We run reception points in tax offices, banks and stations, and we keep and repair our machines ourselves.
We need a wheeled reception robot with a touchscreen, a head and two arms. It greets visitors, shows them menus and leads the way.

1. We take 300 a year. It is a middle-priced product.
2. The screen is a 27 inch touchscreen, upright. Its whole picture lies between 450 and 1,250 mm above the floor.
3. With its arms at rest it is at most 1,650 mm high, 700 mm wide and 650 mm deep. It weighs at most 65 kg.
4. It drives indoors at 0.7 m/s and climbs ramps of 1 in 10 with a sharp foot and crest. It turns on the spot inside a 750 mm circle.
5. From full speed it stops before a downward stair. It notices people, bags and glass doors ahead.
6. A push of 50 N anywhere on the screen, or a sideways pull of 100 N at the tip of a hanging arm, neither tips nor damages it.
7. The head turns at least 40 degrees and nods at least 12 degrees each way. The arms swing at least 50 degrees forward and carry nothing.
8. Children will pull the arms. An arm gives way when pulled, and bears 150 N at its tip at the end of its swing. No moving gap traps a finger.
9. It runs six hours on a charge, at 80 W on average, and docks by itself. Our docks have two sprung contacts 100 mm apart, 135 mm above the floor, and an infrared beacon at 170 mm. They charge 24 V batteries at 4 A.
10. It has an emergency stop. Without power it stays put on the ramp, yet one person can roll it away by hand.
11. One technician changes the battery or any circuit board on site, with the robot standing.

# The design

**What the visitors do to it**

1. **Load cases.** The top of the picture is 1,125 mm high. A 50 N push there, square to the leaning screen, asks 54 N m about the rear castors. A 100 N pull at an arm's tip, 719 mm high, asks 72 N m sideways. The parts add up to an estimated 60 kg; 3.7 kg of that is a steel bar under the base plate, which is there only to hold the robot down. On a 1 in 10 ramp, 60 kg pulls back with 59 N.

**Turning in a queue, gripping on a ramp**

2. **Drive wheels in the middle.** With the axle 190 mm behind the middle, the front corners would sweep a circle of about 970 mm. With a central axle the base sweeps about 640 mm. Four castors carry the corners.

3. **Sprung wheels.** At a ramp's foot, rigid middle wheels would hang about 9 mm in the air. Each hub servo therefore sits on a swing arm that drops 14.5 mm and rises 12 mm. The spring gives 37 N, which is 37 × 165/102 = 60 N at the tyre. With the weight of wheel and arm, the tyre bears about 98 N. The pivot lies 40 mm above the floor and 102 mm ahead of the axle, so a braking tyre loses 0.4 of its pull in load. At a friction of 0.5 it still grips with 98 × 0.5/1.2 = 41 N; the ramp asks 29 N.

4. **Hub servos.** The ramp needs 29.3 × 0.0825 = 2.4 N m per wheel. Each servo is rated at 5 N m, and its spring-applied brake holds 4 N m without current.

5. **A roll bar.** Soft springs alone help little against a sideways pull. A 10 x 5 mm steel bar between the arms shifts load to the low tyre, about 11 N for each millimetre that the tyres differ.

**Opening it while it stands**

6. **A frame inside loose skins.** A load-bearing shell would have to come apart for each repair. Two posts of 20 x 40 mm T-slot section carry the load instead. Rails tie them, and 3 mm aluminium brackets hold the screen and shoulders.

7. **Battery low at the back.** The rear band is held by four screws, which a spanner reaches through the lidar's slot. Behind it, one more screw frees the battery strap. The boards share one tray behind a hatch.

**Arms that children pull**

8. **A slipping clutch.** A rigid gear drive would pass a child's pull to the servo's teeth. The gear is clamped between friction washers at 720 N and slips at 720 × 0.3 × 2 × 0.011 = 4.8 N m, about 12 N at the tip. The servo gives 2 × 48/30 = 3.2 N m. A 1 kg arm with its centre 200 mm down needs at most 2 N m. An encoder after the clutch keeps the true angle.

9. **End stops as a couple.** 150 N at 0.40 m is 60 N m. Two dogs at 24 mm radius share it, 1,250 N each, and put no side load on the bearings.

10. **A 7075 spine.** The sideways pull puts 33 N m on the 3 mm plate where two slots leave 70 mm of width: 33,400/105 = 318 MPa. 6061 yields at about 275 MPa; 7075-T6, at about 500 MPa, has room there. The plate's clamp on the 32 mm end of the shaft, where the load gathers, isn't shown to hold: 38.7 N m give 270 MPa over the plate's whole 96 mm but 806 MPa over 32 mm, and a 10 mm wire hole lies just below. How far the load spreads has to be worked out, and the clamp widened or the plate thickened if it is too little; then it is to be tested.

**A head without finger traps**

11. **A ball in a cup.** A hinge at the foot of the head would open a wedge at each nod. Here the tilt axis passes through the ball's centre, so the gap to the neck stays 1.6 mm. A shield inside shuts the chin slot.

12. **Hollow shafts.** The leads pass through the pan and shoulder shafts. The pan servo stands beside its shaft and drives it by a 1:1 belt.

**Seeing stairs and glass**

13. **One slot, two kinds of sensor.** A 19 mm slot round the base serves the lidar. Four cliff sensors look down through it at 35 degrees and meet the floor at least 335 mm before the castors. Stopping takes 35 mm of delay and 250 mm of braking. Six sonar pairs in front find glass, which a lidar can miss.

**Power that fails safe**

14. **Two relays.** Two stop buttons share one circuit: one on the back, and one above the screen, where the visitor stands. Either cuts head and arms at once and makes the wheel driver brake. The driver's relay drops once the robot has stopped, and the brakes close. A release button on the back opens both brakes straight from the battery, past the main switch.

**Making, at 300 a year**

- Base shells, side covers, hatch and collar: vacuum-formed ABS, routed and painted. Moulds of this size are too much tool for 300 sets.
- Front and rear panels: 4 mm ABS sheet, cut and bent hot. Each has one bend.
- Head and arm shells: injection moulded, for their double curves, bosses and lips. Each arm moulding serves both sides.
- Base plate and deck: steel, laser cut and powder coated. Torso and head brackets, tray and yoke: aluminium sheet, cut and bent.
- Swing arms and pivot blocks: milled aluminium. Shafts and housings: turned aluminium. Posts and rails: sawn section. Ballast: sawn steel bar.
- Bought: hub servos, driver, castors, bus servos, bearings, screen, computers, sensors and battery.

**Leads**

- The wheel and face camera leads pass the plates in rubber grommets. P-clips on the rails take the pull off the plugs.
- On the two made boards, only sockets with the same pin-out take the same plug.

**Assembly**

1. Castors, ballast, wheel units and roll bar go on the base plate; then battery cage, driver, lidar and pillars.
2. Deck, posts and gussets follow, and the base top is lowered over them.
3. The two upper rails, brackets with their shoulder drives, and the board tray go in.
4. Neck and head are built on the bench. The head's spindle enters through the neck and is screwed from below.
5. Depth camera, screen, panels, covers and hatch close the torso.
6. Arms, battery, bands and skirt come last.

**Check against the brief**

1. Price: not costed.
2. Picture height: met, 535 to 1,125 mm.
3. Size: met, 1,497 high, 602 wide, about 570 deep. Mass: not shown. The estimated 60 kg leave only 5 for errors, the contact strip, the pull cable and any thicker bar; all of it has to be added up, and the robot is to be weighed.
4. Speed: met, 81 rpm gives 0.70 m/s. Ramp: met by calculation; at its foot a tyre loses about 18 N of load and, at worst, still grips with 80 × 0.5/1.2 = 33 N, against 29 at 60 kg. At the crest the wheels rise about 9 of their 12 mm. Turning circle: met, about 640 mm.
5. Stairs: 285 mm against 335 mm, to be tested. Obstacles ahead: to be tested. Behind: missed. There is no bumper, and no sonar at the back. It backs onto its dock at 0.1 m/s at most, to stop within about 10 mm, but nothing there tells it to stop. A contact strip on the rear band must trigger the quick stop. The charging contacts must stand out past the strip, so that the dock doesn't press it, but then they touch a leg before the strip does. A strip that bends round the 140 mm corners and still gives 10 mm once it has switched, and its place beside the contacts, have to be worked out on one of the docks.
6. Screen push: tipping is met by calculation; to be tested, and damage with it. With the castors turned inward and no ballast, I estimate 57 N m, against 54. Should the parts weigh only 50 kg, the castors would bear 491 − 196 = 295 N at 170 mm, which holds at most 50 N m. The castors already swing to 3 mm from the skirt, so they can't move out. The ballast adds 3.7 × 9.81 × 0.17 = 6 N m: 63 in all. With the lighter parts it is at most 56, and only about 53 if their weight lies as far back as I estimate: my 57 is already 3 under the (549 − 196) × 0.17 = 60 N m that 56 kg could hold at most. A robot that weighs less than 56 kg with its bar therefore needs a thicker bar. Arm pull: that it does no damage isn't shown until the spine's clamp is worked out; tipping is to be tested, and I estimate 82 N m without the ballast and 3.7 × 9.81 × 0.13 = 5 more with it, against 72.
7. Motion: met. The head turns 45 and nods 15 degrees each way; the arms swing 60 forward.
8. Yielding arm, 150 N at the stop and finger gaps: to be tested. Pulled level with the arm at its front stop, 65 degrees forward, its tip 0.95 m high, those 150 N ask 150 × 0.95 = 143 N m and can tip the robot: missed. The wheels must roll along before it tips; how, on a ramp too, has to be worked out.
9. Six hours: met by calculation. The robot shuts down at a tenth of its charge, and the reserve feeds the brake release. So a 480 Wh pack would last only 5.4 h. This one has 24 × 25 = 600 Wh and lasts 600 × 0.9/80 = 6.75 h; six hours are left until it has lost a ninth of its capacity. After how many charges that is, and the pack is due for a change, has to be asked of its maker. Its 7 x 10 cells of the 18650 size take up 130 x 185 mm of the 160 x 200 mm pack, and the protection board has the rest. Dock: the receiver and the 24 mm contact heads are at the given places; docking by itself is to be tested.
10. Stop button: met. The one at the back is away from the visitor, so a second one sits on the front, about 1,155 mm up. Holding: met, 4 N m against 2.4. Rolling by hand: about 25 N on the level and 25 + 59 = 84 N up the ramp, to be tested. With the battery out or cut off it is missed, because the brakes need current to open; a charger must first wake the pack. A pull cable to both brakes' hand levers must open them without current; its way past the swing arms, and the levers' pull and travel, have to be worked out.
11. Battery and the boards on the tray: met. The power board's lower edge lies below the hatch opening, so changing that board means taking off the rear panel. The wheel driver and the sonar controller sit under the deck; reaching them with the front band off is to be tested. How the converter on the deck and the boards in the screen, head and shoulders come out on site has yet to be worked out.

**Still too easy to pull over**

The model that follows doesn't have the contact strip of point 5, the yielding wheels of point 8 or the pull cable of point 10 yet. All of them hold up its release, the one against tipping first.

design.py (build123d, millimetres) builds the pieces and their assembly, and ends with product, the parts list, where each made piece names the folder of its shop programs. Its other words: bodies: what moves as one, the first standing still; joins: how the copies of a body hold; joints: a tree, each at 0 in the pose drawn; stops: copies that meet at the end of a range; couples: gears, screws, belts and cables; rolls: how it runs on the floor; springs: their two ends; cables: drawn only; order: each copy with the way it comes from, and how far; show: about six seconds of the product at work; along: threaded on before the wire is fixed; yearly: how many are made in a year; spec: the ratings, loads, sizes and flows of such a product; drives: what moves each axis; tools: tool points with their payload. Part 1 of 5:

FILE: design.py
"""Reception robot with a 27 inch portrait touchscreen: two hub servos, a head that pans and nods, two fins that swing."""
import functools
import math
from bisect import bisect
from itertools import accumulate

from build123d import *

# The robot faces -y; its left side is +x. The origin lies on the floor between the drive wheels.

# ---------------------------------------------------------------- sizes: skin of the base
FORMED_WALL = 3
BASE_HALF_WIDTH, BASE_HALF_DEPTH, BASE_BOW, BASE_CORNER = 268, 284, 900, 140
SKIRT_BOTTOM, SKIRT_TOP, SKIRT_INSET, SKIRT_DRAFT, SKIRT_EDGE, SKIRT_OPEN = 25, 94, 5.5, 5.5, 14, 26  # the rim lies 2.3 inside the bands
SKIRT_TONGUE = (110, 205)  # width and inner end of the tongues that the stays hold
BAND_BOTTOM, BAND_TOP, BAND_DRAFT, BAND_EDGE, BAND_LEDGE = 90, 205, 2.6, 6, 68
SONAR_X, SONAR_Z, SONAR_PITCH, SONAR_CAN, SONAR_HOLE = (-230, -140, -47, 47, 140, 230), 137, 18, 10, 10.2
CONTACT_X, CONTACT_Z, DOCK_EYE_Z = 50, 135, 170
# Flared base top: height, half width, front, back, bow of the sides, front corner, back corner
FLARE_ROWS = [
    (224, 262, 278, 278, 900, 134, 134),
    (250, 260, 274, 273, 950, 130, 132),
    (280, 255, 260, 260, 1200, 116, 124),
    (305, 248, 236, 245, 1900, 96, 114),
    (325, 242, 207, 231, 4000, 72, 104),
    (345, 236, 191, 215, 9000, 52, 92),
    (378, 227, 186, 188, 15000, 40, 68),
    (410, 220, 181, 162, 20000, 32, 44),
]
FLARE_BOTTOM, FLARE_TOP, FLARE_EDGE = FLARE_ROWS[0][0], FLARE_ROWS[-1][0], 6
FLARE_OPENING = (300, -150, 125)  # width, front, back

# ---------------------------------------------------------------- sizes: skin of the torso
AXIS_Y = 25  # neck and shoulders lie this far behind the wheels
SHOULDER_Z = 1122
SCREEN_Y, SCREEN_Z, LEAN, SCREEN_W, SCREEN_H = -120, 830, 9, 336, 598
PANEL_W, PANEL_T, PANEL_BOTTOM, SEAM = 392, 4, 343, 0.5
PANEL_BOW, PANEL_CORNER = 12, 10  # the front panel's lower edge rises this far to its rounded corners
FRONT_CORNER_Z, TOP_RISE, FRONT_RADIUS = 1196, 9, 30
REAR_CORNER_Y, REAR_LEAN, REAR_RADIUS = 115, 3, 45
NOTCH_ANGLE = 30  # the collar's notch ends this far up each bend
MIC_SLOT, MIC_SLOT_AT = (113, 9), 337  # "at": up the front panel from the screen's centre
MIC_PORTS, MIC_HOLE, MIC_GASKET = [(x, 0) for x in range(-45, 46, 30)], 3, (4, 1)  # gasket: its holes and thickness
DEPTH_WINDOW, DEPTH_WINDOW_AT, DEPTH_LENSES, LENS_RING = (130, 29), -344, (-26, 0, 26), (22, 0.3)  # ring: diameter, and width and depth of its line
COVER_X, COVER_FACE_X, COVER_SETBACK, COVER_DRAFT, COVER_EDGE = PANEL_W / 2 + SEAM, 217, 2, 12, 19
SIDE_LIGHT, SIDE_LIGHT_AT, SIDE_LIGHT_BACK = (590, 16, 5), -85, 36
SIDE_SLOT, LIGHT_BACKING, SIDE_SOCKET_AT = (572, 10), (590, 20, 2), 120
SHOULDER_RING = (122, 100, 13)  # outside, inside, height
HATCH, HATCH_Z, HATCH_CORNER, HATCH_RIM, HATCH_RISE, HATCH_SLOPE, HATCH_EDGE = (290, 490), 785, 60, 22, 28, 30, 24
COLLAR_W, COLLAR_BOTTOM, COLLAR_TOP, COLLAR_FRONT, COLLAR_BACK = 224, 1186, 1240, -61, 107
COLLAR_LEAN, COLLAR_DRAFT, COLLAR_RADII, COLLAR_EDGE = 14, 3, (46, 18), 7
COLLAR_BOSS, COLLAR_BOSS_SLOPE = 126, 25  # the neck's foot swells out of the rounded front
LENS_Z, LENS_D, LENS_PITCH, LENS_L, BEZEL = 1212, 9, 16, 18, (42, 24)
LENS_RISE, LENS_SUNK = 20, 2  # the camera takes in 10 degrees down to 50 up: faces 1.1 to 1.9 m high, at 0.6 m
BARREL_D, FACE_CAMERA, FACE_CAMERA_SCREWS, CAMERA_SEAT, SEAT_HOLE = 8, (44, 16, 3), 18, (46, 18), 4  # the hole takes an M3 heat-set insert
GLUE_LINE = 0.15  # under the camera's bezel and seat
CAMERA_ROOM = (56, 28, -42)  # the camera comes out through notches: their width, the height of the neck's, the end of the shoulder plate's
NECK_D, NECK_FLANGE, NECK_WAIST, NECK_LIP, NECK_BORE, NECK_TOP = 114, 124, 113, 119, 100, 1263.5

# ---------------------------------------------------------------- sizes: skin of the head, about the ball's centre
MOULDED_WALL = 2.5
HEAD_Z, HEAD_R, HEAD_OPEN_TOP, HEAD_TOP_DRAFT, HEAD_SEAM = 1378, 127, 66, 3, 0.3
CHIN_SLOT, CHIN_DRAFT, CHIN_RAMP = (28, 105), 3, 20  # the pan shaft nods in it; its ends are ramps that lift a finger out
SHIELD, SHIELD_R, SHIELD_T, SHIELD_POSTS, SHIELD_POST = (166, 72), 123.5, 2, 31, (6, 2.3)  # it shuts the slot from inside; post: outside and hole
GATE_LAND, GATE_LAND_AT = (5, 2.8), (18, -126.4)  # each shell's gate is cut off on a land inside the neck: its width and length, its x and z
GATE_GAP = 0.7  # the visor's top edge, under the brim, and the upper tip of a fin's lens leave this room for a gate's vestige
HEAD_LIP = (1.1, 3)  # thickness and length
VISOR_BOTTOM, VISOR_TOP, VISOR_ANGLE, VISOR_CORNER, VISOR_LEDGE = -56, 48, 69, 22, 4
CAP_R, CAP_HEIGHT, CAP_DROP, BRIM_TIP, BRIM_RISE = 148, 134, 17, -13, 23
CAP_RIBS, CAP_RIB, CAP_TOE, CAP_PULL = 12, 1.3, (7, 4, 0.3), 0.3  # toe: width, reach and play inside the rim; the screws draw their tabs up by the pull
CROWN, CROWN_T = (126, 164), 1.5
CAP_FLAT = 0.8  # under the crown the cap's top is this much lower, to clear the sprue's vestige
EAR_D, EAR_BORE, EAR_CHAMFER, EAR_DROOP, EAR_FACE, EAR_LENS = 86, 40, 1.5, 14, 129.5, (80, 4)
EAR_RECESS, EAR_SCREW_AT, EAR_WELL, EAR_PILOT, EAR_PAD, EAR_WIRE_HOLE, KEY_HOLE = (60, 2.2), 33.5, (6, 2), 2.3, 4.3, 10, 4

# ---------------------------------------------------------------- sizes: fins
SPINE_X, SPINE_T = 268, 3
# Down from the shoulder axis; front and back edge; inner and outer face from the spine; fullness; parting line
FIN_ROWS = [
    (-67, -67, 67, -35, 29, (2.2, 3.6), -6),
    (15, -67, 67, -35, 31, (2.2, 3.6), -2),
    (48, -67, 67, -34, 33, (2.2, 3.4), 1),
    (68, -67, 67, -27, 33, (2.2, 3), 2),
    (88, -66, 66, -16, 33, (2.2, 2.6), 2),
    (150, -63, 63, -13, 32, (2.2, 2.4), 1),
    (220, -56, 56, -15, 27, (2.2, 2.4), -2),
    (300, -44, 44, -19, 17, (2.2, 2.4), -7),
    (370, -31, 31, -23, 4, (2.2, 2.4), -12),
    (425, -22, 22, -24, -4, (2.2, 2.4), -15),
]
FIN_TIP, FIN_SPLIT, FIN_SEAM = 22, 12, 0.3
FIN_SPLIT_LEAN = 4  # the seam of hub cover and light face leans, so that their moulds shut on a slope
FIN_LENS, FIN_LENS_AT = (250, 64), 85
FIN_SCREWS = [(-25, 38), (-25, -38), (130, 41), (130, -41), (255, 0)]
FIN_TIP_SCREW, FIN_RIB_ROWS, FIN_RIB = (365, -12), slice(9, 32, 4), (1.2, 4, 2)  # x and level of the screw; rib: thickness, width, reach past the rim
FIN_LENS_POSTS = [(45, 18), (45, -18), (170, 14), (170, -14)]
FIN_LENS_PEGS, PEG_GROMMET = [(-22, 0), (140, 14), (140, -14)], (5, 3, 8, 1.5)  # grommet: hole, bore, flange and its thickness
FIN_WELL = (45, 6.6)  # depth and width of the screws' wells
FIN_LIGHT, FIN_LIGHT_AT, FIN_WIRE_HOLE = (170, 10, 2), 125, 26

# ---------------------------------------------------------------- sizes: standard parts
PITCH = {3: 0.5, 4: 0.7, 5: 0.8, 6: 1, 8: 1.25}
CLEARANCE = {3: 3.4, 4: 4.5, 5: 5.5, 6: 6.6, 8: 9}
CLINCH = {3: (4.2, 6.3, 1.5), 4: (5.4, 7.9, 2), 5: (6.4, 8.7, 2)}  # hole, body, height
BEARING_6902, BEARING_6805, BEARING_F688 = (15, 28, 7, 19.2), (25, 37, 7, 28.8), (8, 16, 5, 10.6)  # bore, outside, width, inner ring
PRESS, SMALL_PRESS, DOWEL_PRESS = 0.01, 0.006, 0.02  # bearing seats, the 8 mm seat (k5) and dowel holes are this much tight
SLIP, RELIEF = 0.02, 0.2  # outer rings slide into their housings (H7); a shaft is this much thinner between its seats
CIRCLIP = {15: (14.3, 1, 1.1), 25: (23.9, 1.2, 1.3)}  # DIN 471: groove, clip, groove's width

# ---------------------------------------------------------------- sizes: chassis
PLATE_Z, PLATE_T, DECK_Z, DECK_T, PLATE_INSET, SHEET_T = 100, 4, 226, 3, 14, 2
PLATE_TOP, DECK_TOP = PLATE_Z + PLATE_T, DECK_Z + DECK_T
PILLAR_AT, PILLAR_D, PILLAR_L, PILLAR_THREAD = (113, 120), 20, DECK_Z - PLATE_TOP, 16
STAY_D, STAY_THREAD = 10, 12
SKIRT_STAY_AT, SHORT_STAY_L = (35, 228), PLATE_Z - SKIRT_BOTTOM - FORMED_WALL
BAND_STAY_AT, LONG_STAY_L = [(222, 112), (95, 222)], BAND_TOP - FORMED_WALL - PLATE_TOP
CASTOR_AT, CASTOR_HOLES, CASTOR_TRAIL, CASTOR_D, CASTOR_ROOM = [(145, 190), (163, -175)], (61.5, 51.5), 20, 75, 61
TRACK, WHEEL_D, TYRE_W, RIM_D, AXLE_D, AXLE_FLAT = 410, 165, 46, 136, 16, 6
ARM_X, ARM_W, ARM_H, ARM_L, ARM_HUMP = 145, 20, 20, 183, 17
# The pivot lies low and far ahead, so a braking tyre loses only 0.4 of its pull in load: it grips with 41 N at a friction of 0.5; a quick stop asks 29
PIVOT_Z, PIVOT_TO_AXLE, AXLE_DROP, PIVOT_TO_SPRING, PIVOT_D, BUSH_D, CAP_SCREWS = 40, 110, -4.5, 165, 8, 10, 18
AXLE_CAP, ARM_SLOT = (58, 22, 8), (15, 11)  # the slot leaves 1.5 at each side of the spring post
# A bar between the arms lets them swing together, and twists when they differ: 11 N pass from tyre to tyre for each mm.
# So the track of 410 helps the castors sideways: 100 N at a fin's tip (72 N m) heels the robot by 0.8 degrees, and it holds 87 N m.
ROLL_BAR, ROLL_BAR_END, ROLL_BAR_AT, ROLL_BAR_SCREWS = (2 * ARM_X, 10, 5), (ARM_W, 32), 28, 8
BLOCK_GAP, BLOCK_INNER, BLOCK_OUTER, BLOCK_FORK, BLOCK_NOSE, BLOCK_T, BLOCK_SCREWS = 22.2, 18.7, 22.5, 24, 12, 22, 12
BLOCK_HEAD, BLOCK_DOWELS, BLOCK_DOWEL, BLOCK_DOWEL_IN = (54, 20), 21, (4, 12), 8.5  # two dowels aim the wheel
DOWEL_SLOT = 5  # in the base plate the inner dowel has a reamed hole, and the outer a slot of this length that points at it
# Each tyre bears 98 N. It rises 12 and drops 14.5; the foot of a 6.5 degree ramp asks 10, a pair of castors on a 20 mm step 11.
SPRING_D, SPRING_WIRE, SPRING_COILS, SPRING_FREE, SPRING_L = 18, 1.6, 20, 123, 73
GUIDE_D, ROD_D, BUMP, DROOP, DROOP_WASHER = 14, 8, 21.2, 24.5, (16, 1.2)
SPRING_POST_THREADS = [(6, 12), (4, 11)]
SPRING_BRACKET_W, SPRING_BRACKET_T, SPRING_BRACKET_BACK = 40, 3, 32  # its rear leg runs this far behind the spring
SPRING_BRACKET_LEG, SPRING_FOOT_Y, WELL_ENDS = -85, 104, (-60, 82)  # y of its front leg, of its rear screws and of the ends of the arm's opening
BATTERY, BATTERY_Y, BATTERY_PAD, PAD_FITTED = (160, 200, 75), 78, (36, 60, 6), 4  # foam fills this room beside, over and behind the pack
CAGE_L, CAGE_FOOT, CAGE_SCREWS, CAGE_TABS, CAGE_STOP_Z = 150, 102, (95, 60), 60, 30
CAGE_PAD, CAGE_LIP, CAGE_FLARE = (12, 120, 6), (15, 51), 30  # the lips at its mouth: length, height and angle
STRAP, STRAP_TONGUE, STRAP_SCREW_Z = (40, 98, 3), 24, 92
BALLAST, BALLAST_SCREWS = (120, 262, 15), (45, 100)  # 120 x 15 flat bar; it passes between the tips of the driver's screws
LIDAR_Y, LIDAR_Z, LIDAR_HOLES, LIDAR_BRACKET, LIDAR_BRACKET_SCREWS = -170, 184, 30, (46, 72, 80), (61, 26)
DRIVER_Y, DRIVER, DRIVER_HOLES = -78, (150, 97, 31), (69, 35)
SONAR_BOX_Y, SONAR_BOX, SONAR_BOX_HOLES = -170, (56, 60, 20), 35
# Four cliff sensors look out and down through the lidar's slot, two ahead and two behind. They meet the floor outside the tyres' track,
# 335 or more before the castors; from 0.7 m/s the robot runs 35 until the driver acts, and stops in 250.
CLIFF_AT, CLIFF_SPLAY, CLIFF_DIP, CLIFF_UP = (161, 203), 15, 35, 20  # the root of each one's tab in the deck, and how far up the tab it sits
CLIFF, CLIFF_HOLES, CLIFF_EYES, CLIFF_EYE, CLIFF_TAB, CLIFF_RELIEF, CLIFF_PLUG_HOLE = (35, 21, 13), 13, 7, 10, (40, 33), 4, 10
CONVERTER_Y, CONVERTER, CONVERTER_HOLES = -30, (74, 74, 32), 43
GROMMET_HOLE, MOTOR_CABLE_AT, CAMERA_CABLE_AT = 16, (108, -45), (45, -58)
DECK_WINDOWS = [(0, 185, 190, 80), (0, -108, 170, 50), (0, 68, 190, 96), (0, -195, 190, 80), (208, 0, 50, 200), (-208, 0, 50, 200)]

# ---------------------------------------------------------------- sizes: torso frame
SECTION, SECTION_BORES, SLOT_MOUTH, SLOT_LIP, SLOT_W, SLOT_DEEP = (20, 40), 20, 6.2, 1.8, 11, 6  # 20 x 40 T-slot section, slot 6
POST_X, POST_Y, SHOULDER_PLATE_T = 130, 75, 4
POST_TOP = COLLAR_BOTTOM - SHOULDER_PLATE_T
POST_L, RAIL_L = POST_TOP - DECK_TOP, 2 * POST_X - SECTION[0]
WEB_X = POST_X + SECTION[0] / 2
RAIL_Z, POST_BOLT_Z, NUT_PLATE = (375, 520, 1000), (261, 1145), (24, 38, 4)
GUSSET_H, GUSSET_Y, GUSSET_SCREWS_Y = FLARE_TOP - FORMED_WALL - DECK_TOP, (-110, 125), (-90, 110)
FLANGE_X, FLANGE_TIP = 160, 176
BRACKET_T, BRACKET_Z, FRONT_FLANGE, REAR_FLANGE_Z, TOP_FLANGE_Y = 3, (425, 1172), (-397, 366), (432, 1138), (-15, 62)
BRACKET_X = WEB_X + BRACKET_T
COVER_STAY_L = COVER_FACE_X - FORMED_WALL - BRACKET_X
SCREEN_CASE, SCREEN_BACK, SCREEN_SCREWS, PANEL_BOSSES = (365, 625), 34, (-250, 0, 250), (-335, 356)
BOSS_H, BOSS_W, BOSS_ENDS, BOSS_MITRE, BOSS_HOLE = SCREEN_BACK - PANEL_T, 15, (-34, 11), 35, (5, 9)  # the hole takes an M4 heat-set insert
# The depth camera looks 21 degrees down, and sees the floor from 0.3 m before the skirt; its lenses lie so far up and behind the front panel
CAMERA_DIP, CAMERA_LENS_AT, CAMERA_BAR_H, CAMERA_TAB, CAMERA_TAB_SCREWS = 30, (-340, 12), 20, 38, (15, 30)
REAR_SCREWS_Z = (470, 700, 920, 1120)
COVER_STAYS = [(-8, 1143), (25, 960), (25, 740), (-85, 470), (110, 470)]
BRACKET_WINDOWS = [(-25, 570, 110, 90), (-10, 675, 90, 70), (0, 850, 80, 150)]
HATCH_SCREWS = [(x, y) for x in (-134, 134) for y in (-170, 0, 170)]
HATCH_VENTS, HATCH_VENT = range(-165, -74, 15), (130, 6)
SPEAKER_AT, SPEAKER_PITCH, FAN_AT, FAN_PITCH, STOP_Z, STOP_HOLE = (92, 480), 63, (72, 1085), 50, 1120, 22.3
FRONT_STOP_AT = (110, 330)  # on the front panel, from the screen's centre
RELEASE_AT, RELEASE_HOLE, RELEASE_TRAVEL = (85, 1140), 19.2, 2.5  # the brake release lies under the thumb of a hand on the left shoulder
PORT_Z, PORT_PLATE, PORT_SCREWS, SWITCH_AT, SWITCH_CUT, SOCKET_AT, SOCKET_HOLE = 478, (76, 96), (31, 41), 17, (28.5, 22), -20, 16.2
TRAY_Z, TRAY, TRAY_LIP, TRAY_BOLTS, STANDOFF_L, BOARD_T = 760, (224, 510), 16, 75, 10, 1.6
# On the tray, seen from behind: middle and size of each board; its holes lie 5 inside its corners
BOARDS = {"Power board": ((0, -165), (170, 100)), "Navigation computer": ((-40, -35), (120, 100)), "Voice board": ((66, -35), (56, 90)),
          "Main computer": ((0, 85), (146, 102)), "Light board": ((0, 194), (100, 50))}
BOARD_POSTS = {"Power board": [(-44, -42), (20, 22)]}  # two more, where plugs and fuses are pushed in
TRAY_WINDOWS = [(0, 153, 120, 18), (0, -100, 120, 18)]
CLIP_D, CLIP_W, CLIP_T, CLIP_SCREW = 7, 10, 1.2, 11.5
# P-clips hold the leads and take the pull off their plugs: rail, x, and its back (1) or front
CLIPPED = {"gauge": (0, 84, 1), "driver": (0, 58, 1), "battery": (0, 30, 1), "sensors": (0, 10, -1), "brakes": (0, 2, 1), "dock": (0, -32, 1), "low stop": (0, -84, 1),
           "middle stop": (1, -84, 1), "release": (2, 84, 1), "left": (2, 32, 1), "stop": (2, -6, 1), "right": (2, -32, 1)}
SADDLE, SADDLE_LOOP = (19, 19, 2), 4  # adhesive base, and the room in its tie

# ---------------------------------------------------------------- sizes: neck and shoulder drives
SERVO, SERVO_NOSE, SERVO_HOLES, SERVO_PILOT, SERVO_SHAFT, SERVO_FLAT = (58.5, 33.5, 44), 14, [(x, y) for x in (-8, 36) for y in (-11, 11)], 14, (8, 24), 3.5
SERVO_PLATE, SERVO_PLATE_T, SERVO_STANDOFFS, SERVO_STANDOFF_L = (-18, 54, 64), 3, [(x, y) for x in (10, 46) for y in (-25, 25)], 30
# Dogs and stop pins bear 150 N at a fin's tip, or 100 N on the cap's brim. A shoulder's two dogs push as a couple, and leave its bearings alone.
HOUSING_L, DOG_Z, DOWEL, DOWEL_L, DOWEL_DEPTH, SLEEVE, BORE_CHAMFER = 40, 47, 8, 24, 15, (12, 9), 0.6
SERVO_TRAVEL = 3  # a servo slides this far on its screws, to set the gears' mesh or the belt's tension
SCREW_THREAD, NECK_THREAD, HUB_THREAD, HUB_SET_SCREW = 12, 10, 8, -11
SHOULDER_RANGE, PAN_RANGE, TILT_RANGE, OVERTRAVEL, TILT_OVERTRAVEL = (-20, 60), (-45, 45), (-15, 15), 5, 3
# Bearing, outside, spigot and its length, circle of the screws, circle of the stop pins, range, dogs
SHOULDER_HOUSING = (BEARING_6902, 62, 34, 2.8, 43, 48, SHOULDER_RANGE, 2)
PAN_HOUSING = (BEARING_6805, 68, 42, 3.8, 53, 53, PAN_RANGE, 1)
SHOULDER_SPACER, PAN_SPACER = (18, 15.2), (28, 25.2)  # outside and bore
NOSE_END, NOSE_D, NOSE_PILOT, NOSE_SCREWS = SPINE_X - BRACKET_X, 32, 14, 23
CLUTCH_SEAT, CLUTCH_D, CLUTCH_FLAT, CLUTCH_THREAD_END, CLUTCH_DISC, FRICTION_T, DISC_SPRING_H = -6.5, 12, 5, -19, (30, 2), 1, 1.2
SHOULDER_SHAFT = [(CLUTCH_D, -35, CLUTCH_SEAT), (15 + PRESS, CLUTCH_SEAT, HOUSING_L), (19, HOUSING_L, 41), (NOSE_D, 41, NOSE_END), (NOSE_PILOT - 0.1, NOSE_END, NOSE_END + 2.5)]
SHOULDER_BORES, SHOULDER_BORE_STEP = (7, 10), 32
MODULE, GEAR_TEETH, PINION_TEETH, GEAR_W, BACKLASH, PINION_HUB = 1, 48, 30, 8, 0.08, (20, 8)
GEAR_CENTRES = MODULE * (GEAR_TEETH + PINION_TEETH) / 2
FELT = (60, 3)
ENCODER_RING, ENCODER_Z, ENCODER_POSTS, ENCODER_READER = (44, 38, 14), 60, [(38, 11), (38, -11)], (22, 34, 4)  # ring: track, hub, length
YOKE_HALF, YOKE_BASE, YOKE_TOP, YOKE_W, YOKE_T, YOKE_SCREWS, YOKE_PILOT = 45, -62, 18, 44, 3, 36, 20
YOKE_TAB, TILT_PAD = 75, (14, 3)  # the tab reaches over the head bracket's arm, which meets the pad under it at each end of the nod
PAN_TOP = HEAD_Z + YOKE_BASE - COLLAR_BOTTOM
PAN_SHAFT = [(19.98, -30, -8), (25 + PRESS, -8, HOUSING_L), (29, HOUSING_L, PAN_TOP - 8), (44, PAN_TOP - 8, PAN_TOP), (YOKE_PILOT - 0.1, PAN_TOP, PAN_TOP + 2.5)]
PAN_WAIST = (20, 54, 96, 8)  # in the chin's slot: diameter, from, to, length of its tapers
PAN_BORE, PAN_FLAT, PAN_SERVO_ANGLE, PULLEY_Z, NECK_SCREWS = 13, 9.3, 153, -29, 107
BELT_PITCH, BELT_TEETH, BELT_W, PULLEY_TEETH, PULLEY_HUB, PULLEY_FACE, PULLEY_FLANGE = 3, 75, 9, 40, (30, 7.5), 10.3, (42, 1.2)  # HTD 3M
BELT_CENTRES = (BELT_TEETH - PULLEY_TEETH) * BELT_PITCH / 2
SHOULDER_PLATE = (-48, 103)
HUB_D, HUB_L, HUB_SCREWS, HEAD_ARM_X, HEAD_ARM_H, HEAD_WEB_Y, HEAD_BACK_Y = 30, 16, 20, 67, 44, -58, 58
HEAD_WEB, FACE_BOSSES, REAR_WELL_X, HEAD_TAB, CAP_WELL_Y = (124, -77, 66), [(x, z) for x in (-54, 54) for z in (-70, 59)], 80, (60, 32, 86), 42
CAP_STAY_SCREW_Z, CAP_STAY_FOOT, CAP_STAY_ARCH = 15, (18, 16), (22, 52)  # foot: width and height; the arch's upper corners
EYE_DISPLAY, EYE_DISPLAY_Z, EYE_SCREWS = (165, 100, 6), -6, (45, 30)

# ---------------------------------------------------------------- sizes: bought pieces
SCREW_HEADS = {"ISO4762": {3: (5.5, 3), 4: (7, 4), 5: (8.5, 5), 6: (10, 6), 8: (13, 8)}, "ISO7380": {3: (5.7, 1.65), 4: (7.6, 2.2), 5: (9.5, 2.75)},
               "ISO10642": {4: (9, 2.5)}, "ISO4017": {4: (7, 2.8)}}
HEX_KEY = {3: 2, 4: 2.5, 5: 3, 6: 4, 8: 5}
NUTS = {3: (5.5, 2.4), 5: (8, 4.7), 6: (10, 5.2), 8: (13, 6.8), 12: (18, 6), 16: (18, 2)}  # across flats, height
LOCK_NUT_H = {3: 4, 5: 6.2, 8: 9.2}
CASTOR_PLATE, CASTOR_W, CASTOR_HUB, CASTOR_SHEET, CASTOR_RACE = (77, 67), 25, 32, 2.5, (50, 9)
AXLE_END, AXLE_FLAT_END, STATOR_D, STATOR_W, STATOR_SLOTS, MAGNET_POLES = -72, -48.5, 109, 20, 27, 30
BRAKE_D, BRAKE_BACK, BRAKE_DISC = 85, -48, (66, -32, -27.5)  # disc: diameter and its two faces along the axle
SERVO_SOCKETS = (-39, -27)  # on the servo's far end, down from its face
LIDAR, FAN, SPEAKER, STOP_TRAVEL, ROCKER_TILT = (77, 77, 39), (60, 60, 15), (78, 37), 5, 8
DEPTH_CAMERA, MICROPHONES, SIDE_TAPE = (120, 24, 26), (120, 20, 3), (560, 8, 2)
ANTENNA, ANTENNA_AT, EAR_LIGHT = (40, 15, 1), (45, 1155), (58, 1.5)
PLUG_H, SIGNAL_SOCKET, LIGHT_SOCKET = 9, (10, 8, 4), (6, 4.5, 4)  # a light socket's plug, 5.7 across its corners, passes the hollow shafts
# Keyed sockets on each board, seen from behind
SOCKETS = {
    "Navigation computer": {"supply": (-46, -42), "servos": (-26, -42), "driver": (-8, -42), "sonars": (6, -42), "lidar": (20, -42), "depth": (34, -42),
                            "gauge": (-44, 42), "sense": (-26, 42), "left": (-8, 42), "right": (11, 42), "network": (30, 42)},
    "Voice board": {"left": (-10, -35), "right": (10, -35), "microphones": (10, 35), "audio": (-10, 35)},
    "Main computer": {"supply": (-30, -43), "network": (-10, -43), "audio": (56, -43),
                      "left": (-58, 43), "camera": (-45, 43), "screen": (-31, 43), "eyes": (-12, 43), "lights": (12, 43), "right": (58, 43)},
    "Light board": {"left side": (-22, -19), "control": (8, -19), "supply": (23, -19), "right side": (35, -19),
                    "left fan": (-32, 19), "left fin": (-16, 19), "ears": (0, 19), "right fin": (16, 19), "right fan": (32, 19)},
    "Power board": {"driver": (-58, -40), "battery": (-30, -40), "switch": (-8, -42), "charger": (14, -42), "dock": (32, -42), "converter in": (50, -42), "converter out": (66, -42),
                    "sense": (-62, 42), "stop": (-28, 42), "bus": (-12, 42), "servos": (5, 42), "lights": (24, 42), "screen": (38, 42), "navigation": (52, 42), "main": (66, 42),
                    "release": (-32, 4), "brakes": (-36, 18)},
}
CONVERTER_SOCKETS = {"in": (-14, 25), "out": (-28, 25)}
DRIVER_SOCKETS = {"left": (50, 33), "right": (-50, 33), "supply": (52, -25), "control": (30, -25), "stop": (-52, -25), "brakes": (0, -14)}
SONAR_BOX_SOCKETS = [(x, y) for y in (-18, 0, 18) for x in (-19.5, -6.5, 6.5, 19.5)]

# ================================================================ shapes that several pieces use
LOW = (Align.CENTER, Align.CENTER, Align.MIN)
HIGH = (Align.CENTER, Align.CENTER, Align.MAX)
SIDES = (1, -1)


def sin(degrees):
    return math.sin(math.radians(degrees))


def cos(degrees):
    return math.cos(math.radians(degrees))


def tan(degrees):
    return math.tan(math.radians(degrees))


def corners(x, y):
    return [(i * x, j * y) for i in SIDES for j in SIDES]


def circle_of(diameter, count, start=45):
    return [(diameter / 2 * cos(start + 360 * k / count), diameter / 2 * sin(start + 360 * k / count)) for k in range(count)]


def rounded_face(points):
    """A polygon in XY; a third number at a corner is its radius."""
    face = Face(Wire.make_polygon([(p[0], p[1], 0) for p in points]))
    for x, y, radius in (p for p in points if len(p) > 2 and p[2]):
        face = face.fillet_2d(radius, [min(face.vertices(), key=lambda v: math.hypot(v.X - x, v.Y - y))])
    return face if face.normal_at().Z > 0 else -face


def bent(path, thickness, radius):
    """The section of a bent sheet that lies to the left of the path. A third number at a corner is its own inside radius."""
    points = [Vector(p[0], p[1]) for p in path]
    ways = [(b - a).normalized() for a, b in zip(points, points[1:])]
    near, far = [], []
    for p, given, a, b in zip(points, path, [ways[0], *ways], [*ways, ways[-1]]):
        inside, turn = given[2] if len(given) > 2 else radius, a.cross(b).Z
        q = p + Vector(-(a + b).Y, (a + b).X) * (thickness / (1 + a.dot(b)))
        radii = (0, 0) if abs(turn) < 1e-9 else (inside + thickness, inside) if turn > 0 else (inside, inside + thickness)
        near.append((p.X, p.Y, radii[0]))
        far.append((q.X, q.Y, radii[1]))
    return rounded_face(near + far[::-1])


def plan_points(half, front, back, bow, front_corner, back_corner):
    """Ends and middles of the eight arcs of a plan with bowed sides, each with its outward normal."""
    right = []
    for depth, corner, way in ((front, front_corner, -1), (back, back_corner, 1)):
        side, end = Vector(half - bow, 0), Vector(0, depth - bow)
        centre = (side + end) / 2 + Vector(side.Y - end.Y, end.X - side.X).normalized() * math.sqrt((bow - corner) ** 2 - (end - side).length ** 2 / 4)
        a, b = (centre - side).normalized(), (centre - end).normalized()
        quarter = [(Vector(half, 0), Vector(1, 0)), *((centre + n * corner, n) for n in (a, (a + b).normalized(), b)), (Vector(0, depth), Vector(0, 1))]
        quarter = [(Vector(p.X, way * p.Y), Vector(n.X, way * n.Y)) for p, n in quarter]
        right += quarter[:0:-1] if way < 0 else quarter
    return right + [(Vector(-p.X, p.Y), Vector(-n.X, n.Y)) for p, n in right[-2:0:-1]]


def plan_wire(points, z):
    points = [(p.X, p.Y, z) for p in points]
    return Wire([Edge.make_three_point_arc(*(points[(k + i) % 16] for i in range(3))) for k in range(1, 16, 2)])


BASE_PLAN = plan_points(BASE_HALF_WIDTH, BASE_HALF_DEPTH, BASE_HALF_DEPTH, BASE_BOW, BASE_CORNER, BASE_CORNER)


def base_outline(inset, z=0):
    return plan_wire([p - n * inset for p, n in BASE_PLAN], z)


def on_band(x, z, way=-1):
    """The band's outer face at x and z, at the front (way -1) or the back: Z points out of it, Y up it."""
    corner = BASE_PLAN[6][0] - BASE_PLAN[6][1] * BASE_CORNER
    centre, radius = (Vector(0, BASE_HALF_DEPTH - BASE_BOW), BASE_BOW) if abs(x) < BASE_PLAN[7][0].X else (corner, BASE_CORNER)
    radius -= (z - BAND_BOTTOM) * tan(BAND_DRAFT)
    nx = (abs(x) - centre.X) / radius
    ny = math.sqrt(1 - nx * nx)
    normal = Vector(math.copysign(nx, x), way * ny, tan(BAND_DRAFT))
    return Plane((x, way * (centre.Y + ny * radius), z), x_dir=Vector(0, 0, 1).cross(normal), z_dir=normal).location


def smooth(rows, steps, count):
    """Rows at even steps, on curves that pass through the given ones and never overshoot them."""
    rates = [[(v - u) / h for u, v in zip(a, b)] for a, b, h in zip(rows, rows[1:], steps)]
    slopes = [rates[0], *([2 * p * q / (p + q) if p * q > 0 else 0 for p, q in zip(a, b)] for a, b in zip(rates, rates[1:])), rates[-1]]
    out = []
    for i in range(count):
        s, k = i * sum(steps) / (count - 1), 0
        while k < len(steps) - 1 and s > steps[k]:
            s, k = s - steps[k], k + 1
        t, h = s / steps[k], steps[k]
        out.append([(1 + 2 * t) * (1 - t) ** 2 * a + t * (1 - t) ** 2 * h * p + t * t * (3 - 2 * t) * b + t * t * (t - 1) * h * q for a, b, p, q in zip(rows[k], rows[k + 1], slopes[k], slopes[k + 1])])
    return out


def top_rounded(solid, radius, end=-1):
    return solid.fillet(radius, solid.faces().sort_by(Axis.Z)[end].edges())


# The torso from the side, as (y, z)
FRONT_CORNER = Vector(SCREEN_Y + (FRONT_CORNER_Z - SCREEN_Z) * tan(LEAN), FRONT_CORNER_Z)
REAR_CORNER = Vector(REAR_CORNER_Y, FRONT_CORNER_Z + (REAR_CORNER_Y - FRONT_CORNER.X) * tan(TOP_RISE))


def front_y(z, depth=0):
    return SCREEN_Y + (z - SCREEN_Z) * tan(LEAN) + depth / cos(LEAN)


def rear_y(z, depth=0):
    return REAR_CORNER.X + (REAR_CORNER.Y - z) * tan(REAR_LEAN) - depth / cos(REAR_LEAN)


def top_z(y, depth=0):
    return FRONT_CORNER_Z + (y - FRONT_CORNER.X) * tan(TOP_RISE) - depth / cos(TOP_RISE)


def top_corner(edge, depth):
    """Where the front or rear face meets the top, both taken so deep inside."""
    z = FRONT_CORNER_Z
    for _ in range(12):
        z = top_z(edge(z, depth), depth)
    return edge(z, depth), z


FRONT = Plane((0, SCREEN_Y, SCREEN_Z), x_dir=(1, 0, 0), z_dir=(0, -cos(LEAN), sin(LEAN)))  # the front panel's face
REAR = Plane((0, rear_y(HATCH_Z), HATCH_Z), x_dir=(-1, 0, 0), z_dir=(0, cos(REAR_LEAN), sin(REAR_LEAN)))  # the rear panel's face
TOP = Plane((0, FRONT_CORNER.X, FRONT_CORNER_Z), x_dir=(1, 0, 0), z_dir=(0, -sin(TOP_RISE), cos(TOP_RISE)))  # the face of the shoulders' tops


def up_rear(z):
    return (z - HATCH_Z) / cos(REAR_LEAN)


# ---------------------------------------------------------------- the fin's lofted halves
def fin_section(x, y0, y1, z0, z1, n, mid, slope, side):
    """Half an outline across the fin, on one side of the parting; it leans in by slope, the draft."""
    half, high, power = (y1 - y0) / 2, (z1 if side > 0 else z0) - mid, n[side < 0]
    lean = min(slope * abs(high), 0.6 * half)
    turns = [k * math.pi / 200 for k in range(201)]
    rise = [abs(math.sin(t)) ** (2 / power) if 0 < k < 200 else 0 for k, t in enumerate(turns)]
    fine = [((half - lean * r) * math.copysign(abs(math.cos(t)) ** (2 / power), math.cos(t)), mid + high * r) for t, r in zip(turns, rise)]
    run = [0, *accumulate(math.dist(a, b) for a, b in zip(fine, fine[1:]))]
    spots = [(bisect(run, s := run[-1] * k / 12) - 1, s) for k in range(1, 12)]
    points = [fine[0], *([a + (b - a) * (s - run[i]) / (run[i + 1] - run[i]) for a, b in zip(fine[i], fine[i + 1])] for i, s in spots), fine[-1]]
    ways = [Vector(0, -lean, way * high).normalized() * (run[-1] / 12) for way in SIDES]
    return Wire([Edge.make_spline([Vector(x, *p) for p in points], ways, parameters=list(range(13)), scale=False), Edge.make_line((x, y0, mid), (x, y1, mid))])


def fin_end(row, depth, barrel):
    """Rows that close an end of the fin over depth, as a dome or as a barrel about the shoulder axis."""
    x, y0, y1, z0, z1, n, mid = row
    shares = [(f, 1 - (1 - f) ** 3 * 0.9 if barrel else 0.2 + 0.8 * f) for f in (0.12, 0.2, 0.3, 0.4, 0.5, 0.6, 0.7, 0.8, 0.87, 0.93, 0.97, 0.99, 1)]
    return [(x + depth * (1 - math.sqrt(1 - f * f)), y0 * f, y1 * f, mid + (z0 - mid) * g, mid + (z1 - mid) * g, n, mid) for f, g in shares]


def fin_rows(side, wall):
    rows = FIN_ROWS
    if wall:
        near = [(rows[max(k - 1, 0)], rows[min(k + 1, len(rows) - 1)]) for k in range(len(rows))]
        rows = [(r[0], *(r[i] + wall * math.hypot(1, (b[i] - a[i]) / (b[0] - a[0])) * (1 if i % 2 else -1) for i in range(1, 5)), *r[5:]) for r, (a, b) in zip(rows, near)]
    first, last = (rows[0][0] + wall, *rows[0][1:]), (rows[-1][0] - wall, *rows[-1][1:])
    rows = fin_end(first, first[2], side < 0) + rows[1:-1] + fin_end(last, wall - FIN_TIP, False)[::-1]
    flat = [(*r[:5], *r[5], r[6]) for r in rows]
    steps = [math.hypot(b[0] - a[0], 2 * (b[1] - a[1])) for a, b in zip(flat, flat[1:])]
    return [(*r[:5], (r[5], r[6]), r[7] + side * (-1 if wall else FIN_SEAM / 2)) for r in smooth(flat, steps, 40)]


@functools.cache
def fin_body(side, wall=0):
    """The fin's outer (side 1) or inner half as a solid; with a wall, the room inside it."""
    rows = fin_rows(side, wall)
    near = [(rows[max(k - 1, 0)], rows[min(k + 1, len(rows) - 1)]) for k in range(len(rows))]
    steep = [min(math.hypot(1, (b[1] - a[1]) / (b[0] - a[0])), 4) for a, b in near]
    return Solid.make_loft([fin_section(*r, tan(2) * s, side) for r, s in zip(rows, steep)])


def fin_boss(side, x, y, start, diameter):
    """A drafted boss from the level start to the middle of that half's wall."""
    point, normal = max(fin_body(side).find_intersection_points(Axis((x, y, 0), (0, 0, 1))), key=lambda hit: side * hit[0].Z)
    normal = normal if normal.Z * side > 0 else -normal
    length = abs(point.Z - start) + diameter
    post = Solid.make_cone(diameter / 2, diameter / 2 + length * tan(0.7), length, Plane((x, y, start), z_dir=(0, 0, side)))
    return post.split(Plane(point - normal * (MOULDED_WALL * 0.55), z_dir=-normal))


# ---------------------------------------------------------------- turned, tapped and toothed shapes
def stepped(steps, chamfer=0.4, bore=False):
    """(radius, z) along steps (diameter, from, to), with every outside corner broken."""
    way, points = -1 if bore else 1, []
    for k, (d, z0, z1) in enumerate(steps):
        before, after = (not 0 <= i < len(steps) or way * (d - steps[i][0]) > 0 for i in (k - 1, k + 1))
        points += [(d / 2 - way * chamfer, z0), (d / 2, z0 + chamfer)] if before else [(d / 2, z0)]
        points += [(d / 2, z1 - chamfer), (d / 2 - way * chamfer, z1)] if after else [(d / 2, z1)]
    return points


def half_section(outside, inside=None):
    """The face that a piece is revolved from: its outside and its bore, both with z rising."""
    return Plane.XZ * rounded_face(outside + (inside or [(0, outside[0][1]), (0, outside[-1][1])])[::-1])


def drill_depth(size, thread):
    return thread + 3 * PITCH[size]


def tapped(size, thread):
    """A blind tapped hole at each of the current locations."""
    Hole(size / 2, thread)
    Hole((size - PITCH[size]) / 2, drill_depth(size, thread))


def dowel_hole(diameter, depth):
    """A blind reamed hole at each of the current locations, for a dowel that is pressed in so deep."""
    Hole((diameter - DOWEL_PRESS) / 2, depth + 1)
    with Locations((0, 0, -depth - 1)):
        Cone(0, (diameter - 0.2) / 2, 0.3 * (diameter - 0.2), align=HIGH, mode=Mode.SUBTRACT)


def facing(point, way, x_way=None):
    """A place at the point whose Z points that way."""
    return (Plane(point, x_dir=x_way, z_dir=way) if x_way else Plane(point, z_dir=way)).location


def gear_outline(teeth):
    """Involute teeth of 20 degrees, one of them on X."""
    pitch = MODULE * teeth / 2
    base, root, tip = pitch * cos(20), pitch - 1.25 * MODULE, pitch + MODULE

    def flank(radius, k, way):
        roll = math.acos(min(base / radius, 1))
        angle = 2 * math.pi * k / teeth + way * ((math.pi * MODULE / 2 - BACKLASH) / (2 * pitch) + tan(20) - math.radians(20) - math.tan(roll) + roll)
        return radius * math.cos(angle), radius * math.sin(angle)

    edges = []
    for k in range(teeth):
        edges += [Edge.make_three_point_arc(*(flank(r, k, -1) for r in (root, pitch, tip))), Edge.make_line(flank(tip, k, -1), flank(tip, k, 1)),
                  Edge.make_three_point_arc(*(flank(r, k, 1) for r in (tip, pitch, root))), Edge.make_line(flank(root, k, 1), flank(root, k + 1, -1))]
    return Face(Wire(edges))


# ================================================================ base shells, vacuum formed
def skirt_body(wall=0, past=0):
    levels = (SKIRT_BOTTOM + wall, SKIRT_TOP + past)
    outlines = [base_outline(SKIRT_INSET + (SKIRT_TOP - z) * tan(SKIRT_DRAFT) + wall / cos(SKIRT_DRAFT), z) for z in levels]
    return top_rounded(Solid.make_loft(outlines, ruled=True), SKIRT_EDGE - wall, 0)


CASTOR_PINS = [(s * x, y) for s in SIDES for x, y in CASTOR_AT]


def skirt_opening():
    """It is scalloped where the castors swing"""
    with BuildSketch() as opening:
        add(Face(base_outline(SKIRT_OPEN)))
        with Locations(*CASTOR_PINS):
            Circle(CASTOR_ROOM)
        with Locations(*[(0, s * (SKIRT_TONGUE[1] + 50)) for s in SIDES]):
            RectangleRounded(SKIRT_TONGUE[0], 100, 12, mode=Mode.SUBTRACT)
        fillet([v for v in opening.vertices() if abs(v.X) < SKIRT_TONGUE[0] and abs(v.Y) > SKIRT_TONGUE[1] + 20], 8)
    return opening.sketch


def make_skirt():
    with BuildPart() as skirt:
        add(skirt_body())
        add(skirt_body(FORMED_WALL, 1), mode=Mode.SUBTRACT)
        extrude(skirt_opening(), amount=SKIRT_BOTTOM + SKIRT_EDGE, dir=(0, 0, 1), mode=Mode.SUBTRACT)
        with Locations(*corners(*SKIRT_STAY_AT)):
            Hole(CLEARANCE[4] / 2, SKIRT_BOTTOM + 2 * FORMED_WALL)
    return skirt.part


def band_body(wall=0, past=0):
    levels = (BAND_BOTTOM - past, BAND_TOP - wall)
    outlines = [base_outline((z - BAND_BOTTOM) * tan(BAND_DRAFT) + wall / cos(BAND_DRAFT), z) for z in levels]
    return top_rounded(Solid.make_loft(outlines, ruled=True), BAND_EDGE - wall)


SONARS = [on_band(x, SONAR_Z) for x in SONAR_X]
CONTACTS = [on_band(s * CONTACT_X, CONTACT_Z, 1) for s in SIDES]
DOCK_EYE = on_band(0, DOCK_EYE_Z, 1)
# Of the front (-1) and the rear half; they part at the robot's sides and slide off, to open the chassis
BAND_HOLES = {-1: [(at * Pos(0, s * SONAR_PITCH / 2), SONAR_HOLE) for at in SONARS for s in SIDES], 1: [(DOCK_EYE, SONAR_HOLE), *((at, CLEARANCE[6]) for at in CONTACTS)]}
BAND_SCREWS = {way: [(s * x, way * y) for x, y in BAND_STAY_AT for s in SIDES] for way in BAND_HOLES}
BAND_STAYS = BAND_SCREWS[-1] + BAND_SCREWS[1]


def band_half(way):
    with BuildPart() as band:
        add(band_body())
        add(band_body(FORMED_WALL, 1), mode=Mode.SUBTRACT)
        extrude(Face(base_outline(BAND_LEDGE, BAND_TOP)), amount=2 * FORMED_WALL, both=True, mode=Mode.SUBTRACT)
        split(bisect_by=Plane((0, way * SEAM, 0), z_dir=(0, way, 0)))
        with Locations(*[(x, y, BAND_TOP) for x, y in BAND_SCREWS[way]]):
            Hole(CLEARANCE[4] / 2, 2 * FORMED_WALL)
        for at, size in BAND_HOLES[way]:
            with Locations(at):
                Hole(size / 2, 2 * FORMED_WALL)
    return band.part


def make_front_band():
    return band_half(-1)


def make_rear_band():
    return band_half(1)


def flare_body(wall=0, past=12):
    given, edge = [(*r[:4], 1 / r[4], *r[5:]) for r in FLARE_ROWS], FLARE_EDGE - wall
    rows = smooth(given, [b[0] - a[0] for a, b in zip(given, given[1:])], 16)
    plans = [plan_points(*r[1:4], 1 / r[4], *r[5:]) for r in rows]

    def outline(k, shift, angle=0):
        below, above = max(k - 1, 0), min(k + 1, len(rows) - 1)
        slopes = [(a[0] - b[0]).dot(n) / (rows[above][0] - rows[below][0]) for (p, n), a, b in zip(plans[k], plans[below], plans[above])]
        insets = [wall * math.hypot(1, m) + shift * m + edge * (math.hypot(1, m) - cos(angle) - m * sin(angle)) * (sin(angle) > m * cos(angle)) for m in slopes]
        return plan_wire([p - n * inset for (p, n), inset in zip(plans[k], insets)], rows[k][0] + shift)

    last = len(rows) - 1
    top_edge = [outline(last, edge * sin(angle) - FLARE_EDGE, angle) for angle in range(0, 91, 15)]
    return Solid.make_loft([outline(0, -past), *(outline(k, 0) for k in range(last)), top_edge[0]]).fuse(Solid.make_loft(top_edge))


def flare_opening():
    width, front, back = FLARE_OPENING
    return rounded_face([(s * width / 2, y, 15) for s in SIDES for y in (front, back)[::s]])


GUSSET_SCREWS = [(s * FLANGE_X, y) for s in SIDES for y in GUSSET_SCREWS_Y]


def make_base_top():
    with BuildPart() as top:
        add(flare_body())
        split(bisect_by=Plane.XY.offset(FLARE_BOTTOM))
        add(flare_body(FORMED_WALL), mode=Mode.SUBTRACT)
        extrude(Pos(Z=FLARE_TOP) * flare_opening(), amount=2 * FORMED_WALL, both=True, mode=Mode.SUBTRACT)
        with Locations(*[(x, y, FLARE_TOP) for x, y in GUSSET_SCREWS]):
            Hole(CLEARANCE[5] / 2, 2 * FORMED_WALL)
    return top.part


# ================================================================ chassis
PIVOT_Y = -math.sqrt(PIVOT_TO_AXLE**2 + AXLE_DROP**2 - (WHEEL_D / 2 - PIVOT_Z) ** 2)
ARM_RISE = math.degrees(math.atan2(WHEEL_D / 2 - PIVOT_Z, -PIVOT_Y) - math.atan2(AXLE_DROP, PIVOT_TO_AXLE))
STRAP_Y = BATTERY_Y + BATTERY[1] / 2 + PAD_FITTED
CASTOR_BOLTS = [(x + u, y + v) for x, y in CASTOR_PINS for v, u in corners(CASTOR_HOLES[0] / 2, CASTOR_HOLES[1] / 2)]
PIVOT_BLOCK_SCREWS, SPRING_FOOT_SCREWS = ([(s * (ARM_X + i * BLOCK_SCREWS), y) for s in SIDES for i in SIDES] for y in (PIVOT_Y, SPRING_FOOT_Y))
CAGE_FOOT_SCREWS = [(x, BATTERY_Y + y) for x, y in corners(*CAGE_SCREWS)]
LIDAR_FOOT_SCREWS = [(x, LIDAR_Y + y) for x, y in corners(*LIDAR_BRACKET_SCREWS)]
DRIVER_SCREWS = [(x, DRIVER_Y + y) for x, y in corners(*DRIVER_HOLES)]
SONAR_BOX_SCREWS = [(s * SONAR_BOX_HOLES, SONAR_BOX_Y) for s in SIDES]
MOTOR_CABLES = [(s * MOTOR_CABLE_AT[0], MOTOR_CABLE_AT[1]) for s in SIDES]
PLATE_DOWELS = [(s * (ARM_X + i * BLOCK_DOWELS), PIVOT_Y) for s in SIDES for i in SIDES]
DOWEL_SLOTS, DOWEL_HOLES, DOWEL_FIT = PLATE_DOWELS[::2], PLATE_DOWELS[1::2], BLOCK_DOWEL[0] + SLIP
PLATE_THREADS = DRIVER_SCREWS + SONAR_BOX_SCREWS + CAGE_FOOT_SCREWS + LIDAR_FOOT_SCREWS

CONVERTER_SCREWS = [(s * CONVERTER_HOLES, CONVERTER_Y) for s in SIDES]
POST_SCREWS = [(x, POST_Y + y) for x, y in corners(POST_X, SECTION_BORES / 2)]


def dowel_slots():
    with BuildSketch() as slots:
        with Locations(*DOWEL_SLOTS):
            SlotOverall(DOWEL_SLOT, DOWEL_FIT)
    return slots.sketch


def make_base_plate():
    wheel_in, wheel_out, arm_in, wheel_end = (TRACK - TYRE_W) / 2 - 5, (TRACK + TYRE_W) / 2 + 6, ARM_X - ARM_W / 2 - 4, WHEEL_D / 2 + 11
    well = [(x, y, 4) for s, end in zip((-1, 1), WELL_ENDS) for x, y in [(arm_in, end), (wheel_in, end), (wheel_in, s * wheel_end), (wheel_out, s * wheel_end)][::-s]]
    with BuildPart() as plate:
        with BuildSketch():
            add(Face(base_outline(PLATE_INSET)))
            for s in SIDES:
                add(rounded_face([(s * x, y, r) for x, y, r in well]), mode=Mode.SUBTRACT)
            with Locations((0, STRAP_Y + STRAP[2] - PLATE_T / 2)):
                SlotCenterToCenter(STRAP_TONGUE + 1, PLATE_T, mode=Mode.SUBTRACT)
        extrude(amount=PLATE_T, dir=(0, 0, 1))
        extrude(dowel_slots(), amount=PLATE_T, dir=(0, 0, 1), mode=Mode.SUBTRACT)
        for size, places in ((CLEARANCE[8], CASTOR_BOLTS), (CLEARANCE[6], corners(*PILLAR_AT) + PIVOT_BLOCK_SCREWS), (CLEARANCE[5], SPRING_FOOT_SCREWS),
                             (CLEARANCE[4], BAND_STAYS), (4, PLATE_THREADS), (GROMMET_HOLE, MOTOR_CABLES), (DOWEL_FIT, DOWEL_HOLES)):
            with Locations(*places):
                Hole(size / 2)
        with Locations(*[(x, y, PLATE_T) for x, y in corners(*SKIRT_STAY_AT) + corners(*BALLAST_SCREWS)]):  # the battery slides over these screws
            CounterSinkHole(CLEARANCE[4] / 2, SCREW_HEADS["ISO10642"][4][0] / 2, counter_sink_angle=90)
    return plate.part


def make_ballast():
    """It hangs under the base plate, between the castors, and keeps a push on the screen from tipping the robot."""
    with BuildPart() as ballast:
        Box(*BALLAST, align=HIGH)
        with Locations(*corners(*BALLAST_SCREWS)):
            Hole(4 / 2)
    return ballast.part


CLIFF_ROOTS = [facing((x, y, 0), (0, 0, 1), (math.copysign(sin(CLIFF_SPLAY), x), math.copysign(cos(CLIFF_SPLAY), y), 0)) for x, y in corners(*CLIFF_AT)]  # X points out
CLIFF_SEATS = [root * facing((CLIFF_UP * sin(CLIFF_DIP), 0, CLIFF_UP * cos(CLIFF_DIP)), (cos(CLIFF_DIP), 0, -sin(CLIFF_DIP)), (0, 1, 0)) for root in CLIFF_ROOTS]  # Z is the beam
CLIFF_SCREWS = [(s * CLIFF_HOLES, 0) for s in SIDES]


def make_deck():
    """At each corner a tab is bent up out of its edge; a cliff sensor hangs under it, and looks through the gap that it leaves."""
    (tab_w, tab_l), back = CLIFF_TAB, 2 * DECK_T
    with BuildPart() as deck:
        with BuildSketch():
            add(Face(base_outline(PLATE_INSET)))
            for x, y, width, depth in DECK_WINDOWS:
                with Locations((x, y)):
                    RectangleRounded(width, depth, 12, mode=Mode.SUBTRACT)
            with Locations(*[root * Pos(-back) for root in CLIFF_ROOTS]):
                RectangleRounded(3 * tab_l, tab_w + 2 * CLIFF_RELIEF, 1.5, align=(Align.MIN, Align.CENTER), mode=Mode.SUBTRACT)
        extrude(amount=DECK_T, dir=(0, 0, 1))
        for root in CLIFF_ROOTS:
            extrude(root * (Plane.XZ * bent([(-back, 0), (0, 0), (tab_l * sin(CLIFF_DIP), tab_l * cos(CLIFF_DIP))], DECK_T, DECK_T)), amount=tab_w / 2, both=True)
        with Locations(*CLIFF_SEATS):
            Hole(CLIFF_PLUG_HOLE / 2, DECK_T)
            with Locations(*CLIFF_SCREWS):
                Hole(CLEARANCE[3] / 2, DECK_T)
        for size, places in ((CLEARANCE[6], corners(*PILLAR_AT) + POST_SCREWS), (CLEARANCE[5], GUSSET_SCREWS), (CLINCH[4][0], CONVERTER_SCREWS)):
            with Locations(*places):
                Hole(size / 2)
    return deck.part


def spacer(diameter, length, size, thread):
    with BuildPart() as bar:
        revolve(half_section(stepped([(diameter, 0, length)])), Axis.Z)
        with Locations((0, 0, 0), (0, 0, length)):
            tapped(size, thread)
    return bar.part


def make_pillar():
    return spacer(PILLAR_D, PILLAR_L, 6, PILLAR_THREAD)


def make_short_stay():
    return spacer(STAY_D, SHORT_STAY_L, 4, STAY_THREAD)


def make_long_stay():
    return spacer(STAY_D, LONG_STAY_L, 4, STAY_THREAD)


def make_cover_stay():
    return spacer(STAY_D, COVER_STAY_L, 4, STAY_THREAD)


CAGE_LEG, CAGE_H = BATTERY[0] / 2 + PAD_FITTED, BATTERY[2] + PAD_FITTED


def make_battery_cage():
    """A hat over the battery, shut at the front and flared at the back. With the rear band and the strap off, the battery slides out backward."""
    leg, front, back = CAGE_LEG, -BATTERY[1] / 2, STRAP_Y - BATTERY_Y
    lip = [(leg, CAGE_L / 2), (leg, CAGE_L / 2 + 2 * SHEET_T), (leg + CAGE_LIP[0] * sin(CAGE_FLARE), CAGE_L / 2 + 2 * SHEET_T + CAGE_LIP[0] * cos(CAGE_FLARE))]
    with BuildPart() as cage:
        extrude(Plane.XZ * bent([(-CAGE_FOOT, 0), (-leg, 0), (-leg, CAGE_H), (leg, CAGE_H), (leg, 0), (CAGE_FOOT, 0)], SHEET_T, SHEET_T), amount=CAGE_L / 2, both=True)
        extrude(Plane.YZ * bent([(front, CAGE_STOP_Z), (front, CAGE_H), (back, CAGE_H), (back, STRAP[1])], SHEET_T, SHEET_T), amount=CAGE_TABS / 2, both=True)
        for s in SIDES:
            extrude(Plane.XY.offset(CAGE_H / 2) * bent([(s * x, y) for x, y in lip[::-s]], SHEET_T, SHEET_T), amount=CAGE_LIP[1] / 2, both=True)
        with Locations(*corners(*CAGE_SCREWS)):
            Hole(CLEARANCE[4] / 2)
        with Locations(facing((0, back, STRAP_SCREW_Z), (0, 1, 0))):
            Hole(CLINCH[4][0] / 2, SHEET_T)
    return cage.part


def foam_pad(size):
    with BuildPart() as pad:
        with BuildSketch():
            RectangleRounded(*size[:2], 4)
        extrude(amount=size[2])
    return pad.part


def make_battery_pad():
    """The strap squeezes it by a third."""
    return foam_pad(BATTERY_PAD)


def make_cage_pad():
    """Soft foam on the cage's legs and roof. The pack squeezes it by a third, and by 0.7 to 3.3 at the ends of its own and the cage's tolerances."""
    return foam_pad(CAGE_PAD)


def make_battery_strap():
    """Its tongue stands in a slot of the base plate; one screw draws its top to the cage."""
    half = [(STRAP_TONGUE / 2, -PLATE_T, 1), (STRAP_TONGUE / 2, 0), (STRAP[0] / 2, 0, 1), (STRAP[0] / 2, STRAP[1], 5)]
    with BuildPart() as strap:
        extrude(rounded_face(half + [(-x, *rest) for x, *rest in half[::-1]]), amount=STRAP[2])
        with Locations((0, STRAP_SCREW_Z)):
            Hole(CLEARANCE[4] / 2)
    return strap.part


def make_lidar_bracket():
    (leg, foot, depth), top = LIDAR_BRACKET, LIDAR_Z - PLATE_TOP - SHEET_T
    with BuildPart() as bracket:
        extrude(Plane.XZ * bent([(-foot, 0), (-leg, 0), (-leg, top), (leg, top), (leg, 0), (foot, 0)], SHEET_T, SHEET_T), amount=depth / 2, both=True)
        with Locations(*corners(*LIDAR_BRACKET_SCREWS)):
            Hole(CLEARANCE[4] / 2)
        with Locations(*corners(LIDAR_HOLES, LIDAR_HOLES)):
            Hole(CLEARANCE[3] / 2)
    return bracket.part


def arm_outline():
    half = ARM_H / 2
    return rounded_face([(-half, -half, half - 1), (ARM_L, -half, 2), (ARM_L, half, 2), (PIVOT_TO_AXLE + 38, half, 8), (PIVOT_TO_AXLE + 26, ARM_HUMP, 8),
                         (PIVOT_TO_AXLE - 26, ARM_HUMP, 8), (PIVOT_TO_AXLE - 38, half, 8), (-half, half, half - 1)])
